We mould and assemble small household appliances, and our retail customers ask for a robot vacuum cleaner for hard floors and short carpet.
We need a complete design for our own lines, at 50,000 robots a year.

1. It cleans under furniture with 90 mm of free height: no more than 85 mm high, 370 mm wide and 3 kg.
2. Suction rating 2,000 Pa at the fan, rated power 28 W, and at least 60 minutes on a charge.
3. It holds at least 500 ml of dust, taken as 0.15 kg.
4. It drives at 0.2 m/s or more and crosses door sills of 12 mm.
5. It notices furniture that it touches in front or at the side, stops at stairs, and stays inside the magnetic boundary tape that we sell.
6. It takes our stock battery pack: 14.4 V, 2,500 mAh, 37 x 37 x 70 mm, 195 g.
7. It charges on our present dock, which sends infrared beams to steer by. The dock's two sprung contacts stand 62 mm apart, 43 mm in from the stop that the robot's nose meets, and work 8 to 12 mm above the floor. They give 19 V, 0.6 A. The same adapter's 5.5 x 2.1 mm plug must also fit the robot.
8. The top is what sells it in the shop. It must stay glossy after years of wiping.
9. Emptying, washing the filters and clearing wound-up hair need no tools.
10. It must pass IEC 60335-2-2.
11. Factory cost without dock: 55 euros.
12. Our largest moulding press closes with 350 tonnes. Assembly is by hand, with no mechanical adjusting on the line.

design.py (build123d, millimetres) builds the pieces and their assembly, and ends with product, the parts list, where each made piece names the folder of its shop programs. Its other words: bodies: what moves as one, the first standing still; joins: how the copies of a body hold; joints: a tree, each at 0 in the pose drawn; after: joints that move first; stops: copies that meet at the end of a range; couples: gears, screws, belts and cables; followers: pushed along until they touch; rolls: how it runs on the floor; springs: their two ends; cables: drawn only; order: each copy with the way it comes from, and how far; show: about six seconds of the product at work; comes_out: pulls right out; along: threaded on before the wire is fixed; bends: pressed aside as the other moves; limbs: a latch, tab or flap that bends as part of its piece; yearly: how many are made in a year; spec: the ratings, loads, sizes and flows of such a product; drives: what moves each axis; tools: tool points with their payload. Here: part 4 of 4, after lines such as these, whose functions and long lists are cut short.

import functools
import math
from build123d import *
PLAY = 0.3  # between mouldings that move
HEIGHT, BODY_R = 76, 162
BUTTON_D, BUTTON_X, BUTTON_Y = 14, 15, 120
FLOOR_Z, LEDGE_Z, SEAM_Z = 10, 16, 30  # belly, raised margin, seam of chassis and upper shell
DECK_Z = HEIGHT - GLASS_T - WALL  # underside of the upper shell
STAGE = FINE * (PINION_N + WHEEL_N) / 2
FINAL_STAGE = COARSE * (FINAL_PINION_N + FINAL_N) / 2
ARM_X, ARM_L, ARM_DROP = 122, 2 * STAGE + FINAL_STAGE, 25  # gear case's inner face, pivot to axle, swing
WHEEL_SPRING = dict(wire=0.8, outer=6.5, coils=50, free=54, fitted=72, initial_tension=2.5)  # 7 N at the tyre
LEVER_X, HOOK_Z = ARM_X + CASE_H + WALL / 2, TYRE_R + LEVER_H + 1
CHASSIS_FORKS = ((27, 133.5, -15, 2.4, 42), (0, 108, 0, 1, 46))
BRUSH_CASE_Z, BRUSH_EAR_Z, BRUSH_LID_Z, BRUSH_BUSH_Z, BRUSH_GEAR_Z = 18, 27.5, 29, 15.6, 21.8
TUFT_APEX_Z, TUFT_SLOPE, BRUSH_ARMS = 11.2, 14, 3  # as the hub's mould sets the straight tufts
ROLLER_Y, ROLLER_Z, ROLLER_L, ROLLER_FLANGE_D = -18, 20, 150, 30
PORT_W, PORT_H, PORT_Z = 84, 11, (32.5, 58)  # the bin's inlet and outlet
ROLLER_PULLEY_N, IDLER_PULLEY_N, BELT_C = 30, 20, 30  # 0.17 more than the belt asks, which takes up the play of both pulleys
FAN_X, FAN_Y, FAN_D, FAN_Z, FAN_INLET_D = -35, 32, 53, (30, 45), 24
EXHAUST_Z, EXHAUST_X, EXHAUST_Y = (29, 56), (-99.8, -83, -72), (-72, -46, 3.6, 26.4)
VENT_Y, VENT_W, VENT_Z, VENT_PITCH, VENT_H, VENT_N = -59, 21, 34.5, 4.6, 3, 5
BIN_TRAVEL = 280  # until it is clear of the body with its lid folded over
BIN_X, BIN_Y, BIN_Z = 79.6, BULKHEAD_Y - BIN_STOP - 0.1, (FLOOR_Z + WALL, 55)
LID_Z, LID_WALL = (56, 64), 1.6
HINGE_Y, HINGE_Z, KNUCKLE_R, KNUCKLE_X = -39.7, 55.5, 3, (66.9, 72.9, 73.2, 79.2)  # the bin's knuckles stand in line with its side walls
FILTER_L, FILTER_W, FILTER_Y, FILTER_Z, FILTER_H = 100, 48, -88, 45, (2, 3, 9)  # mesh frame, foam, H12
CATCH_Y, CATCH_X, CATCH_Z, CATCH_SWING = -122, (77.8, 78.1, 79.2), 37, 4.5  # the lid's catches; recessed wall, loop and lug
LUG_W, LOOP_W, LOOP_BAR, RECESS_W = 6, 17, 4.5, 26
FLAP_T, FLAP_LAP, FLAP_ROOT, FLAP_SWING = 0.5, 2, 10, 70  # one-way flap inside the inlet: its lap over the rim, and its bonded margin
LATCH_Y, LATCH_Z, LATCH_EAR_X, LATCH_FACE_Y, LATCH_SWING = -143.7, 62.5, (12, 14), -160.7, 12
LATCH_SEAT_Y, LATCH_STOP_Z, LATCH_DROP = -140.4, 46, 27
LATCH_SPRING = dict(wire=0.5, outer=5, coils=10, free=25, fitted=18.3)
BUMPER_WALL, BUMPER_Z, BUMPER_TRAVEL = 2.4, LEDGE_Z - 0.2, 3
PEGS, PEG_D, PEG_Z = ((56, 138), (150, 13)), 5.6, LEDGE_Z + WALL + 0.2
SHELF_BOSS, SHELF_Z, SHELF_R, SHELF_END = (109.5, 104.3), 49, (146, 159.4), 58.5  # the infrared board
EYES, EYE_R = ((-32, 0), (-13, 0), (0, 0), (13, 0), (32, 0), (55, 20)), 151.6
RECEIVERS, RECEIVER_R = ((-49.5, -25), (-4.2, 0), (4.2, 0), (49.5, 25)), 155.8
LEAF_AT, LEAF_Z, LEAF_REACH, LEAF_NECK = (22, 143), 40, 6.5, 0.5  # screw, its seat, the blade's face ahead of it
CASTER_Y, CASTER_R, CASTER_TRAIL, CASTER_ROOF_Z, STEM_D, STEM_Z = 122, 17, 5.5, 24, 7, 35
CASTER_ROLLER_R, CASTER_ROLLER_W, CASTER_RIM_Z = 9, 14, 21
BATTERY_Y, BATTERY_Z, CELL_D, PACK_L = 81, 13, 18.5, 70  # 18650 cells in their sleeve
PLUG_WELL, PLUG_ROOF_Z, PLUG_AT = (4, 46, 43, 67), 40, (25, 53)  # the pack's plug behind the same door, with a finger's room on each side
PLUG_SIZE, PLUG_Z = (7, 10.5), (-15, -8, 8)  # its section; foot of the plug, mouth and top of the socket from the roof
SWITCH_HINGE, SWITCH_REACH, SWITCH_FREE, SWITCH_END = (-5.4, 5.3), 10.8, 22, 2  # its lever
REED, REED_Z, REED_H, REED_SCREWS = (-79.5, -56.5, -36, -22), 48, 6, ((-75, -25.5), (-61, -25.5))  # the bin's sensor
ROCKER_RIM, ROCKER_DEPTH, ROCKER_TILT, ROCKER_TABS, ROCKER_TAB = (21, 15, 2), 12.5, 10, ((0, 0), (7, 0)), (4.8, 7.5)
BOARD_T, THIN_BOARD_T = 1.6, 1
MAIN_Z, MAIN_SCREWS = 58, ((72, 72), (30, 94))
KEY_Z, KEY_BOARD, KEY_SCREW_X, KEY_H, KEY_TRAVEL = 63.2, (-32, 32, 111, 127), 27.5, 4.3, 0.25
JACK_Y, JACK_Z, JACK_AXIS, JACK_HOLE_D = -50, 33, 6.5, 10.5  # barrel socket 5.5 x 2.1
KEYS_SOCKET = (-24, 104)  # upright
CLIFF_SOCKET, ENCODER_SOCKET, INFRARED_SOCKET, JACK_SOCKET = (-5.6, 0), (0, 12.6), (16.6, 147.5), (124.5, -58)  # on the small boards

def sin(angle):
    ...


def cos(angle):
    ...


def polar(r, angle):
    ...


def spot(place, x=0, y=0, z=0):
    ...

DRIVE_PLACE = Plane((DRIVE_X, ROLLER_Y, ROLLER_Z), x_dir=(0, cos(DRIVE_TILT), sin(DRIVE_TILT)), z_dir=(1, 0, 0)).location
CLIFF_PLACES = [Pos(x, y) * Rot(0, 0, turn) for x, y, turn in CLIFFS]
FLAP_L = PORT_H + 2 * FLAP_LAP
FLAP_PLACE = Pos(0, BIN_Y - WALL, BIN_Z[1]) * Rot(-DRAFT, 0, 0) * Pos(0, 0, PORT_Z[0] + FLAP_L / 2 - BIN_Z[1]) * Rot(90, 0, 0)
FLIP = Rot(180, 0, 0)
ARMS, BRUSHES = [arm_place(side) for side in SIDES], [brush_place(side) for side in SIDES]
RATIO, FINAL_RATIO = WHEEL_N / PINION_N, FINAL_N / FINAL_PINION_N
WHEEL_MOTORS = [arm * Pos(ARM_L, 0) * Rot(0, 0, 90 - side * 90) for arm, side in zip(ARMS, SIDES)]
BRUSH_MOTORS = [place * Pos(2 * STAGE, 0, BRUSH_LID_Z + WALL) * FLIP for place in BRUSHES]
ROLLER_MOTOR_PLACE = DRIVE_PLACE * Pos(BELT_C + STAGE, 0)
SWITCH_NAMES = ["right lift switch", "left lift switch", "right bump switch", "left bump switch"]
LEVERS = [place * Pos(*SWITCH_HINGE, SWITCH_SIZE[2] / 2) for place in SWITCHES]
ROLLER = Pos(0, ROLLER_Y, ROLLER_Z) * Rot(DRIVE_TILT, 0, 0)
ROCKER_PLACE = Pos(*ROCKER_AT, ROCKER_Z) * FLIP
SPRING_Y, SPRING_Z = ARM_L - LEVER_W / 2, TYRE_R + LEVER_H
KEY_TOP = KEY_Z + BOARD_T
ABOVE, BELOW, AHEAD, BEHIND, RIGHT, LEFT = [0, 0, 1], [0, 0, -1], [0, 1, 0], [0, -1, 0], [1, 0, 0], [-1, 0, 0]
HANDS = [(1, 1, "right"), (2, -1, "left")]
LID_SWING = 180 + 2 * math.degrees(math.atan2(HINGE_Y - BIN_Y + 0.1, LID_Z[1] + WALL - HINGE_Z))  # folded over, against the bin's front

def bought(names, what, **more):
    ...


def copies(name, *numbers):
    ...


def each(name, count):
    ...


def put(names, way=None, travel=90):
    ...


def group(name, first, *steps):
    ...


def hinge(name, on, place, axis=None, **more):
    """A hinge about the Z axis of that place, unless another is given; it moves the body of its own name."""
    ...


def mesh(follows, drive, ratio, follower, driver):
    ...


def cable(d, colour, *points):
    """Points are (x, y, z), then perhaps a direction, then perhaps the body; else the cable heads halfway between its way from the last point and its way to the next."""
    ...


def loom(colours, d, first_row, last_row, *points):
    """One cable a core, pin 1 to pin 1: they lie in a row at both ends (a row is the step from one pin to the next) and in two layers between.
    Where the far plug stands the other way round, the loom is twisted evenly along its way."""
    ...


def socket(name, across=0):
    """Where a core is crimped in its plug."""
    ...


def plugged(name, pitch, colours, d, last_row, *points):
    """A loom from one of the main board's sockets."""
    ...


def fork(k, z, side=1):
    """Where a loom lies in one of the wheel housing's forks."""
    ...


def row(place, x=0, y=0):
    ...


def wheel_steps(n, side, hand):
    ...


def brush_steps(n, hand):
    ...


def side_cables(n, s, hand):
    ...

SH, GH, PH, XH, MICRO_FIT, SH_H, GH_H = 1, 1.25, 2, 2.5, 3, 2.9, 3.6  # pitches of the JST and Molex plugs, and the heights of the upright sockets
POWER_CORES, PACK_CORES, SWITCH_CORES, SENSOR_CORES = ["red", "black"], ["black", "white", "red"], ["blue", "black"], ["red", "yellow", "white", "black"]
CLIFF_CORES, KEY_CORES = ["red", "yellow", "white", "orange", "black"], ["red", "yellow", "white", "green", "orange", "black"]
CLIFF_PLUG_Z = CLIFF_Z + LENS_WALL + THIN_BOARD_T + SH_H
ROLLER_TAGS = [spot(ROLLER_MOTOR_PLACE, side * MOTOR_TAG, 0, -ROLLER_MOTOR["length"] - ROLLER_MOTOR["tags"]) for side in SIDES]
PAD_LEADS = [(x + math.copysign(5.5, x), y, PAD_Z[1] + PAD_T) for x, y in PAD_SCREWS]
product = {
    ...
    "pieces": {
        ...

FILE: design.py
        **bought(["Key plunger"], "tactile switch 6 x 6 x 4.3, surface mount, 1.6 N", material="pom", finish="grey plastic", grams=0.03),
        **bought(["Power switch"], "rectangular rocker switch 21 x 15, cut-out 19.2 x 13, 1-pole, 10 A", material="pa66", finish="black plastic", grams=3),
        **bought(["Rocker"], "rectangular rocker switch 21 x 15, cut-out 19.2 x 13, 1-pole, 10 A", material="pa66", finish="red plastic", grams=1),
    },
    "bodies": {
        "frame": ["Chassis-1"],
        **{name: members for n, side, hand in HANDS for name, members in {
            f"{hand} arm": [f"Gear case-{n}", f"{hand.title()} gear cover-1", f"Wheel motor-{n}", f"Encoder board-{n}", f"Bush-{n}", f"Axle end bush-{n}",
                            *copies("Gear pin", 2 * n - 1, 2 * n), *copies("Wheel motor screw", 2 * n - 1, 2 * n), *copies("Gear case screw", *range(3 * n - 2, 3 * n + 1))],
            f"{hand} wheel": [f"{name}-{n}" for name in ("Axle", "Axle gear", "Wheel hub", "Tyre", "Wheel screw")],
            f"{hand} second gear": [f"Second gear-{n}"],
            f"{hand} first gear": [f"Cluster gear-{n}"],
            f"{hand} wheel rotor": [f"Wheel motor shaft-{n}", f"Pinion-{n}", f"Encoder magnet-{n}"],
            f"{hand} brush": [f"Brush gear-{n}", f"Brush core-{n}", f"Brush hub-{n}", *copies("Tuft", *range(3 * n - 2, 3 * n + 1))],
            f"{hand} brush gear": [f"Cluster gear-{n + 2}"],
            f"{hand} brush rotor": [f"Brush motor shaft-{n}", f"Pinion-{n + 2}"],
            f"{hand} button": [f"Button-{n}"],
            f"{hand} key": [f"Key plunger-{n}"],
        }.items()},
        "roller": ["Roller core-1", "Roller pin-1", "Roller pulley-1", *each("Roller end", 2), *each("Roller blade", 2), *each("Bristle row", 2)],
        "idler": ["Idler gear-1"],
        "roller rotor": ["Roller motor shaft-1", "Roller pinion-1"],
        "fan": ["Impeller-1"],
        "bumper": ["Bumper-1", "Infrared window-1", "Infrared board-1", "Bumper strip-1", *each("Eye baffle", len(EYES)), *each("Infrared board screw", 4), *each("Strip screw", 4)],
        "caster swivel": ["Caster cup-1", "Caster pin-1", "Caster washer-1", "Caster screw-1"],
        "caster roller": ["Caster roller-1"],
        "bin": ["Dust bin-1", "Inlet flap-1", "Latch pin-1", "Latch spring-1", "Bin magnet-1", *each("Hinge pin", 2)],
        "bin lid": ["Bin lid-1", "Lid seal-1", "Mesh frame-1", "Filter mesh-1", "Foam filter-1", "H12 filter-1", "Filter seal-1", "Filter cover-1", "Cover seal-1"],
        "latch": ["Latch-1"],
        "rocker": ["Rocker-1"],
        **{name: [f"Microswitch lever-{k + 1}"] for k, name in enumerate(SWITCH_NAMES)},
    },
    "joins": [
        ["Top glass-1", "Upper shell-1", "glue"], ["Infrared window-1", "Bumper-1", "glue"], ["Power switch-1", "Chassis-1", "snap"], ["Guard-1", "Chassis-1", "snap"],
        ["Scraper-1", "Guard-1", "glue"], ["Battery pad-1", "Battery-1", "glue"], ["Inlet seal-1", "Fan-1", "glue"], ["Outlet seal-1", "Fan-1", "glue"],
        ["Suction cover-1", "Suction duct-1", "weld"], ["Exhaust cover-1", "Exhaust duct-1", "weld"],  # ultrasonic; the ridges that melt aren't drawn
        ["Cover seal-1", "Filter cover-1", "glue"], ["Cover seal-1", "Bin lid-1", "press"], ["Filter seal-1", "H12 filter-1", "glue"], ["Filter seal-1", "Bin lid-1", "press"],
        ["Bin magnet-1", "Dust bin-1", "glue"], ["Battery socket-1", "Chassis-1", "snap"], ["Battery plug-1", "Battery socket-1", "press"],  # the plug also has a latch
        *[[f"Cliff baffle-{n}", f"Cliff lens-{n}", "glue"] for n in (1, 2, 3)], *[[baffle, "Infrared board-1", "glue"] for baffle in each("Eye baffle", len(EYES))],
        ["Inlet flap-1", "Dust bin-1", "glue"],
        ["Lid seal-1", "Bin lid-1", "glue"], ["Filter mesh-1", "Mesh frame-1", "glue"], ["Latch pin-1", "Dust bin-1", "press"], ["Caster pin-1", "Caster cup-1", "snap"],
        ["Roller pin-1", "Roller end-2", "press"], ["Cap bush-1", "Bearing cap-1", "press"], ["Bush-5", "Drive case-1", "press"], ["Gear pin-5", "Drive case-1", "press"],
        ["Short pin-5", "Drive cover-1", "press"], ["Roller pinion-1", "Roller motor shaft-1", "press"],
        *[[seal, "Roller housing-1", "glue"] for seal in each("Port seal", 3)],
        *[[end, "Roller core-1", "glue"] for end in each("Roller end", 2)],
        *[join for n, side, hand in HANDS for join in (
            [f"Key switch-{n}", "Key board-1", "solder"], [f"Hinge pin-{n}", "Dust bin-1", "press"],
            [f"Bush-{n}", f"Gear case-{n}", "press"], [f"Axle end bush-{n}", f"{hand.title()} gear cover-1", "press"],
            [f"Gear pin-{2 * n - 1}", f"Gear case-{n}", "press"], [f"Gear pin-{2 * n}", f"Gear case-{n}", "press"],
            [f"Pinion-{n}", f"Wheel motor shaft-{n}", "press"], [f"Encoder magnet-{n}", f"Wheel motor shaft-{n}", "glue"], [f"Encoder board-{n}", f"Wheel motor-{n}", "solder"],
            [f"Axle gear-{n}", f"Axle-{n}", "press"], [f"Tyre-{n}", f"Wheel hub-{n}", "overmould"], [f"Brush hub-{n}", f"Brush core-{n}", "overmould"],
            [f"Brush core-{n}", f"Brush gear-{n}", "snap"],
            [f"Bush-{n + 2}", f"Brush case-{n}", "press"], [f"Short pin-{2 * n - 1}", f"Brush case-{n}", "press"], [f"Short pin-{2 * n}", f"Brush lid-{n}", "press"],
            [f"Pinion-{n + 2}", f"Brush motor shaft-{n}", "press"], *[[f"Brush hub-{n}", tuft, "overmould"] for tuft in copies("Tuft", *range(3 * n - 2, 3 * n + 1))],
        )],
    ],
    "joints": [
        *[joint for n, side, hand in HANDS for joint in (
            hinge(f"{hand} arm", "frame", ARMS[n - 1] * Pos(ARM_L, 0), RIGHT, range=[0, ARM_DROP], lifted=True),
            hinge(f"{hand} wheel", f"{hand} arm", ARMS[n - 1], LEFT),
            hinge(f"{hand} second gear", f"{hand} arm", ARMS[n - 1] * Pos(FINAL_STAGE, 0), LEFT),
            hinge(f"{hand} first gear", f"{hand} arm", ARMS[n - 1] * Pos(FINAL_STAGE + STAGE, 0), LEFT),
            hinge(f"{hand} wheel rotor", f"{hand} arm", WHEEL_MOTORS[n - 1], LEFT),
            hinge(f"{hand} brush", "frame", BRUSHES[n - 1] * Pos(0, 0, BRUSH_BUSH_Z), [0, 0, side]),
            hinge(f"{hand} brush gear", "frame", BRUSHES[n - 1] * Pos(STAGE, 0, BRUSH_GEAR_Z), [0, 0, side]),
            hinge(f"{hand} brush rotor", "frame", BRUSH_MOTORS[n - 1], [0, 0, side]),
            {"name": f"{hand} button", "type": "slide", "on": "frame", "moves": f"{hand} button", "at": [side * BUTTON_X, BUTTON_Y, DECK_Z], "axis": BELOW, "range": [-PLAY, KEY_TRAVEL]},
            {"name": f"{hand} key", "type": "slide", "on": "frame", "moves": f"{hand} key", "at": [side * BUTTON_X, BUTTON_Y, KEY_TOP + KEY_H], "axis": BELOW, "range": [0, KEY_TRAVEL]},
        )],
        hinge("roller", "frame", ROLLER, LEFT),
        hinge("idler", "frame", DRIVE_PLACE * Pos(BELT_C, 0), LEFT),
        hinge("roller rotor", "frame", ROLLER_MOTOR_PLACE, LEFT),
        hinge("fan", "frame", Pos(FAN_X, FAN_Y, FAN_Z[0]), BELOW),
        hinge("caster swivel", "frame", Pos(0, CASTER_Y, CASTER_ROOF_Z)),
        hinge("caster roller", "caster swivel", Pos(0, CASTER_Y - CASTER_TRAIL, CASTER_ROLLER_R), LEFT),
        # in its fanned slots the bumper also gives 2 mm to either side; only its way straight back is listed
        {"name": "bumper", "type": "slide", "on": "frame", "moves": "bumper", "at": [*PEGS[1], LEDGE_Z + 1], "axis": BEHIND, "range": [0, BUMPER_TRAVEL]},
        {"name": "bin", "type": "slide", "on": "frame", "moves": "bin", "at": [0, FILTER_Y, BIN_Z[0]], "axis": BEHIND, "range": [0, BIN_TRAVEL], "comes_out": True, "after": {"latch": LATCH_SWING}},
        hinge("bin lid", "bin", Pos(0, HINGE_Y, HINGE_Z), LEFT, range=[0, round(LID_SWING)], holds_by="hand", lifted=True,
              after={"latch": LATCH_SWING, "bin": BIN_TRAVEL, "right catch": CATCH_SWING, "left catch": CATCH_SWING}),
        hinge("latch", "bin", Pos(0, LATCH_Y, LATCH_Z), RIGHT, range=[0, LATCH_SWING]),
        hinge("rocker", "frame", ROCKER_PLACE * Pos(0, 0, ROCKER_RIM[2] / 2), BEHIND, range=[0, 2 * ROCKER_TILT], holds_by=["Rocker-1", "Power switch-1"]),
        *[hinge(name, "frame", place * FLIP, range=[0, SWITCH_FREE - SWITCH_END]) for name, place in zip(SWITCH_NAMES, LEVERS)],
    ],
    "limbs": [
        *[{"name": f"{hand} catch", "of": "Bin lid-1", "at": [side * (CATCH_X[1] + BIN_X) / 2, CATCH_Y, LID_Z[0]], "axis": [0, -side, 0], "range": [0, CATCH_SWING],
           "after": {"latch": LATCH_SWING, "bin": BIN_TRAVEL},
           "box": [[side * BIN_X - 3, CATCH_Y - RECESS_W / 2, CATCH_Z - 2 * LOOP_BAR], [side * BIN_X + 3, CATCH_Y + RECESS_W / 2, LID_Z[0] - 0.1]]}
          for n, side, hand in HANDS],
        {"name": "flap", "of": "Inlet flap-1", "at": list(spot(FLAP_PLACE, z=FLAP_T / 2)), "axis": LEFT, "range": [0, FLAP_SWING], "box": [[-PORT_W, -FLAP_L - 1, -1], [PORT_W, 0, FLAP_T + 1]]},
    ],
    "stops": [
        *[{"joint": f"{hand} arm", "at": at, "between": [f"{hand.title()} gear cover-1", f"{hand.title()} wheel housing-1"]} for n, side, hand in HANDS for at in (0, ARM_DROP)],
        *[{"joint": "bumper", "at": at, "between": ["Bumper strip-1", "Chassis-1"]} for at in (0, BUMPER_TRAVEL)],
        *[{"joint": "latch", "at": at, "between": ["Latch-1", "Dust bin-1"]} for at in (0, LATCH_SWING)],
    ],
    "couples": [
        *[couple for n, side, hand in HANDS for couple in (
            mesh(f"{hand} second gear", f"{hand} wheel", -FINAL_RATIO, f"Second gear-{n}", f"Axle gear-{n}"),
            mesh(f"{hand} first gear", f"{hand} second gear", -RATIO, f"Cluster gear-{n}", f"Second gear-{n}"),
            mesh(f"{hand} wheel rotor", f"{hand} first gear", -RATIO, f"Pinion-{n}", f"Cluster gear-{n}"),
            mesh(f"{hand} brush gear", f"{hand} brush", -RATIO, f"Cluster gear-{n + 2}", f"Brush gear-{n}"),
            mesh(f"{hand} brush rotor", f"{hand} brush gear", -RATIO, f"Pinion-{n + 2}", f"Cluster gear-{n + 2}"),
        )],
        {"follows": "idler", "drive": "roller", "between": ["Idler gear-1", "Roller pulley-1"], "belt": "Belt-1"},
        mesh("roller rotor", "idler", -RATIO, "Roller pinion-1", "Idler gear-1"),
    ],
    "followers": [
        *[{"joint": f"{hand} key", "between": [f"Key plunger-{n}", f"Button-{n}"], "toward": -1} for n, side, hand in HANDS],
        *[{"joint": name, "between": [f"Microswitch lever-{k + 1}", cam], "toward": -1}
          for k, (name, cam) in enumerate(zip(SWITCH_NAMES, ["Right gear cover-1", "Left gear cover-1", "Bumper-1", "Bumper-1"]))],
    ],
    "drives": [
        *[{"joint": f"{hand} wheel", "by": [f"Wheel motor-{n}", f"Wheel motor shaft-{n}"], "rated": 0.11, "peak": 0.4, "speed": 441, "brake": False} for n, side, hand in HANDS],
        *[{"joint": f"{hand} brush", "by": [f"Brush motor-{n}", f"Brush motor shaft-{n}"], "rated": 0.03, "peak": 0.12, "speed": 900, "brake": False} for n, side, hand in HANDS],
        {"joint": "roller", "by": ["Roller motor-1", "Roller motor shaft-1"], "rated": 0.045, "peak": 0.125, "speed": 7200, "brake": False},
        {"joint": "fan", "by": ["Fan-1", "Impeller-1"], "rated": 0.0045, "peak": 0.008, "speed": 150000, "brake": False},
    ],
    "tools": [{"on": "Dust bin-1", "at": [0, FILTER_Y, SEAM_Z], "payload_kg": 0.15}],
    "rolls": {"along": AHEAD, "wheels": [["right wheel", "Tyre-1"], ["left wheel", "Tyre-2"], ["caster roller", "Caster roller-1"]]},
    "springs": [
        *[{"copy": f"Wheel spring-{n}", "from": [f"{hand} arm", [side * LEVER_X, SPRING_Y, SPRING_Z]], "to": ["frame", [side * LEVER_X, SPRING_Y - WHEEL_SPRING["fitted"], SPRING_Z]]}
          for n, side, hand in HANDS],
        *[{"copy": f"{hand.title()} bumper spring-1", "from": ["frame", [side * LEAF_AT[0], LEAF_AT[1] + LEAF_REACH, LEAF_Z - 5.5]], "to": ["bumper", [side * 50, 153, LEAF_Z - 5.5]]}
          for n, side, hand in HANDS],
        {"copy": "Latch spring-1", "from": ["bin", [0, LATCH_SEAT_Y, BIN_Z[1]]], "to": ["latch", [0, LATCH_SEAT_Y - LATCH_SPRING["fitted"], BIN_Z[1]]]},
    ],
    "bends": [[f"Tuft-{3 * n - k}", f"{part}-{n}"] for n, side, hand in HANDS for k in range(BRUSH_ARMS) for part in ("Tyre", "Wheel hub")],
    # Rails. Dock or socket: 19 V, 0.6 A, through a diode each to a stand-alone charger, which gives the pack 16.8 V at 0.5 A, also when it is flat or switched off.
    # VBAT: the pack's 14.4 V, 2 A running and 5.7 A with every drive at its peak, through an 8 A fuse and the 10 A power switch, which cuts every drive. Its plugs bear 8.5 A.
    # 3V3: 0.4 A, 0.7 in pulses, from a step-down converter on VBAT or on the 19 V, for controller, gyroscope, radio, lamps and sensors.
    # The motors are 12 V ones: the controller keeps their duty to that. The pack plugs in behind its door.
    # Wheel motors (held to 0.55 A, 0.4 N m at the wheel): an H-bridge each; the same six-core loom feeds the encoder and brings back its two signals.
    # Roller motor (held to 2 A): an H-bridge. Brush motors (0.5 A peak): a low-side switch each. Both have a shunt for stall current, and two leads.
    # Fan (1.1 A): its own driver, on a four-core loom with VBAT, PWM and speed signal. No drive has a brake.
    # Lift and bump switches and the bin's reed sensor: an input each, on two cores. Keys and their lamps: six cores.
    # Cliff and tape sensors: five cores each. Infrared board: thirteen. One core of each pulses the infrared diodes, so that daylight is subtracted.
    "cables": [
        *[lead for n, side, hand in HANDS for lead in side_cables(n, side, hand)],
        *loom(PACK_CORES, 1.8, (0, MICRO_FIT, 0), (-MICRO_FIT, 0, 0), (*PLUG_AT, PLUG_ROOF_Z + PLUG_Z[0], BELOW), (23.2, 53, 18.3), (18, 53, 15.3, LEFT), (11.6, 53, 22, ABOVE),
              (11.8, 56.3, 28.7), (12, BATTERY_Y - CELL_D + 1, BATTERY_Z + CELL_D, AHEAD)),
        *plugged("battery", MICRO_FIT, PACK_CORES, 1.8, (0, MICRO_FIT, 0), (10.5, 58, 62), (15, 52, 62), (22.5, 52, 58), (*PLUG_AT, PLUG_ROOF_Z + PLUG_Z[2], BELOW)),
        *plugged("switch", MICRO_FIT, ["red", "red"], 1.8, row(ROCKER_PLACE, ROCKER_TABS[1][0]), (93, 53, 61), fork(0, 60), (118, 28, 60.5), (127.5, 19, 60.5), (128, 0, 60),
                 fork(3, 59), (123, -48, 56), (110, -67, 48), (*spot(ROCKER_PLACE, ROCKER_TABS[1][0] / 2, 0, -ROCKER_DEPTH - ROCKER_TAB[1]), BELOW)),
        *plugged("charger", 2 * PH, POWER_CORES, 1.2, (2 * PH, 0, 0), (84, 56, 64.5), fork(0, 64.5), (118, 28, 64.5), (127.5, 19, 64.5), (128, 0, 64), fork(3, 63), (126, -50, 59),
                 (*JACK_SOCKET, JACK_Z + BOARD_T + 6, BELOW)),
        cable(1.3, "red", socket("roller", XH / 2), (38, 52, 61), (29.5, 36, 58.5), (30, 26.5, 57.3), (*ROLLER_TAGS[0], RIGHT)),
        cable(1.3, "black", socket("roller", -XH / 2), (35, 52, 60), (28, 30, 52), (29, 15, 46.5), (*ROLLER_TAGS[1], RIGHT)),
        *plugged("fan", PH, [*POWER_CORES, "blue", "yellow"], 1.1, (*polar(1.3, -60), 0), (-6, 56, 56), (-6, 52, 41), (-9, 48, 28),
                 (FAN_X + 15 * cos(30), FAN_Y + 15 * sin(30), FAN_Z[0] - 6, [-cos(30), -sin(30), 0])),
        *plugged("bin", GH, SWITCH_CORES, 0.8, (0, 1.2, 0), (-82, 40, 62), (-87, 0, 61), (-88, -22, 60.5), (-80, -31, 60), (REED[0] + 2, REED[2] + 3, REED_Z + REED_H, BELOW)),
        cable(1, "red", socket("dock", -GH), (45.5, 122.5, 56.5, BELOW), (41, 120, 42), (37, 110, 30), (*PAD_LEADS[0], BELOW)),
        cable(1, "black", socket("dock", GH), (45.5, 125, 56.5, BELOW), (38, 122, 50), (*CHASSIS_FORKS[1][:2], 44, LEFT), (-30, 108, 35), (*PAD_LEADS[1], BELOW)),
        *plugged("front cliff", GH, CLIFF_CORES, 0.7, row(CLIFF_PLACES[2], 0, SH), (59.5, 117, 57), (50, 127, 45), (*CHASSIS_FORKS[0][:2], 39.5), (4, 140, 39.5),
                 (*spot(CLIFF_PLACES[2], *CLIFF_SOCKET, CLIFF_PLUG_Z), BELOW)),
        *plugged("bumper", GH, ["red", *["grey"] * (len(RECEIVERS) + len(EYES)), "orange", "black"], 0.7, (GH, 0, 0), (-19, 143, 62.5), (-5, 146.5, 64), (9, 148, 63.5),
                 (*INFRARED_SOCKET, SHELF_Z + BOARD_T + GH_H, BELOW, "bumper")),
        *loom(KEY_CORES, 0.7, (SH, 0, 0), (SH, 0, 0), (*KEYS_SOCKET, MAIN_Z + BOARD_T + SH_H, ABOVE), (KEYS_SOCKET[0], 99, 67, BEHIND), (-22, 89, 67), (-12, 85, 67), (-2, 92, 67),
              (0, KEY_BOARD[2], KEY_TOP + SH_H / 2, AHEAD)),
    ],
    "order": [
        put("Chassis-1"), put(each("Charging pad", 2), ABOVE), put(each("Pad screw", 2), ABOVE),
        put("Caster cup-1", BELOW, 50), put("Caster washer-1", ABOVE), put("Caster screw-1", ABOVE),
        group("caster roller", "Caster roller-1", put("Caster pin-1", LEFT, 40)), put("@caster roller", BELOW, 30),
        put(each("Cliff lens", 3), ABOVE), put(each("Cliff baffle", 3), ABOVE), put(each("Cliff board", 3), ABOVE), put(each("Cliff screw", 3), ABOVE),
        put(["Microswitch-3", "Microswitch lever-3"], ABOVE), put(["Microswitch-4", "Microswitch lever-4"], ABOVE), put(copies("Switch screw", 3, 4), ABOVE),
        put(["Power switch-1", "Rocker-1"], BELOW, 40), put("Battery socket-1", BELOW, 60),
        put(["Right bumper spring-1", "Left bumper spring-1"], ABOVE), put(each("Spring screw", 2), ABOVE), put("Socket board-1", ABOVE), put(each("Socket board screw", 2), ABOVE),
        *[step for n, side, hand in HANDS for step in wheel_steps(n, side, hand)],
        put(each("Wheel housing screw", 6), ABOVE), put(["Microswitch-1", "Microswitch lever-1"], ABOVE), put(["Microswitch-2", "Microswitch lever-2"], ABOVE),
        put(copies("Switch screw", 1, 2), ABOVE), put(each("Wheel spring", 2), ABOVE, 30),
        group("belt set", "Roller pulley-1", put("Belt-1", LEFT, 30), put("Idler gear-1", LEFT, 30)),
        group("drive cover", "Drive cover-1", put("Short pin-5", LEFT, 30)),
        group("roller drive", "Drive case-1", put("Bush-5", RIGHT, 30), put("Gear pin-5", RIGHT, 30), put(["Roller motor-1", "Roller motor shaft-1"], LEFT, 30),
              put(copies("Motor screw", 5, 6), RIGHT, 30), put("Roller pinion-1", RIGHT, 30), put("@belt set", RIGHT, 40), put("@drive cover", RIGHT, 30), put(each("Drive screw", 3), RIGHT, 20)),
        group("roller housing", "Roller housing-1", put(copies("Port seal", 1, 2), BEHIND, 20), put("Port seal-3", AHEAD, 10), put("Reed sensor-1", ABOVE, 40), put(each("Reed screw", 2), ABOVE, 40),
              put("@roller drive", RIGHT, 70), put(copies("Drive screw", 4, 5), RIGHT, 40)),
        put("@roller housing", ABOVE), put(each("Roller housing screw", 4), ABOVE),
        *[step for n, side, hand in HANDS for step in brush_steps(n, hand)],
        put(each("Brush case screw", 6), ABOVE),
        group("exhaust", "Exhaust duct-1", put("Exhaust cover-1", ABOVE, 20)), put("@exhaust", ABOVE), put(copies("Duct screw", 4, 5), ABOVE),
        group("fan", ["Fan-1", "Impeller-1"], put("Inlet seal-1", ABOVE, 20), put("Outlet seal-1", LEFT, 20)),
        put(each("Fan mount", 2), ABOVE), put("@fan", ABOVE), put(each("Fan screw", 2), ABOVE),
        group("suction", "Suction duct-1", put("Suction cover-1", ABOVE, 20)), put("@suction", ABOVE), put(each("Duct screw", 3), ABOVE),
        put("Main board-1", ABOVE), put(each("Main board screw", 4), ABOVE),
        group("mesh", "Mesh frame-1", put("Filter mesh-1", ABOVE, 10)),
        group("filter", "H12 filter-1", put("Filter seal-1", ABOVE, 20)), group("filter cover", "Filter cover-1", put("Cover seal-1", BELOW, 20)),
        group("bin lid", "Bin lid-1", put("Lid seal-1", BELOW, 30), put("@mesh", ABOVE, 30), put("Foam filter-1", ABOVE, 30), put("@filter", ABOVE, 30), put("@filter cover", ABOVE, 30)),
        group("bin", "Dust bin-1", put("Bin magnet-1", AHEAD, 10), {"put": ["Inlet flap-1"], "path": [[0, -10, 0], [0, 0, 50]]}, put("Latch spring-1", BEHIND, 40), put("Latch-1", BEHIND, 40), put("Latch pin-1", LEFT, 100), put("@bin lid", ABOVE, 40),
              put("Hinge pin-1", RIGHT, 30), put("Hinge pin-2", LEFT, 30)),
        put("@bin", BEHIND, 140),
        group("eyes", "Infrared board-1", put(each("Eye baffle", len(EYES)), ABOVE, 20)),
        group("bumper", "Bumper-1", put("Infrared window-1", AHEAD, 100), put("@eyes", ABOVE, 40), put(each("Infrared board screw", 4), ABOVE, 50)),
        put("@bumper", ABOVE), put("Bumper strip-1", BELOW, 30), put(each("Strip screw", 4), BELOW, 30),
        group("keys", "Key board-1", put(["Key switch-1", "Key plunger-1"], ABOVE, 10), put(["Key switch-2", "Key plunger-2"], ABOVE, 10)),
        group("top", "Upper shell-1", put("Top glass-1", ABOVE, 20), put(each("Button", 2), BELOW, 60), put("@keys", BELOW, 60), put(each("Key board screw", 2), BELOW, 60)),
        put("@top", ABOVE), put(each("Shell screw", 6), BELOW),
        group("battery", "Battery-1", put("Battery pad-1", ABOVE, 10)), put("Battery plug-1", BELOW, 60), put("@battery", BELOW, 60),
        put("Battery door-1", BELOW, 30), put(each("Door screw", 2), BELOW, 30),
        group("cap", "Bearing cap-1", put("Cap bush-1", RIGHT, 10)),
        group("roller", "Roller core-1", put(each("Roller blade", 2), RIGHT, 160), put(each("Bristle row", 2), RIGHT, 160),
              put("Roller end-1", RIGHT, 20), put("Roller end-2", LEFT, 20), put("Roller pin-1", LEFT, 30), put("@cap", LEFT, 20)),
        {"put": ["@roller"], "path": [[-5, 0, 0], [0, 0, -50]]},
        group("guard", "Guard-1", put("Scraper-1", ABOVE, 30)), put("@guard", BELOW, 30),
        *[step for n, side, hand in HANDS for step in (group(f"{hand} brush", [f"Brush core-{n}", *copies("Tuft", *range(3 * n - 2, 3 * n + 1))], put(f"Brush hub-{n}", ABOVE, 20)),
                                                         put(f"@{hand} brush", BELOW, 20))],
    ],
    "show": [
        {"move": {"right button": KEY_TRAVEL}, "seconds": 0.3},
        {"move": {"right button": 0, "roll": 400, "right brush": 1080, "left brush": 1080, "roller": 2880, "fan": 7200, "flap": FLAP_SWING}, "seconds": 2.2, "steady": True},
        {"move": {"bumper": BUMPER_TRAVEL, "roll": 403}, "seconds": 0.2},
        {"move": {"bumper": 0, "roll": 280, "caster swivel": 180, "right brush": 1620, "left brush": 1620, "roller": 4320, "fan": 10800}, "seconds": 1.1, "steady": True},
        {"move": {"latch": LATCH_SWING, "flap": 0}, "seconds": 0.3},
        {"move": {"bin": BIN_TRAVEL}, "seconds": 1},
        {"move": {"latch": 0, "right catch": CATCH_SWING, "left catch": CATCH_SWING}, "seconds": 0.2},
        {"move": {"bin lid": 110}, "seconds": 0.8},
    ],
    "spec": {"size": [330, None, HEIGHT], "grams": 2700, "volts": 14.4, "watts": 28,
             "flows": [{"of": "air", "bar": 0.02, "in": [0, ROLLER_Y - 12, FLOOR_Z + 1], "out": [-140, VENT_Y, sum(EXHAUST_Z) / 2], "open": {"flap": FLAP_SWING}, "bore": 4}]},
}
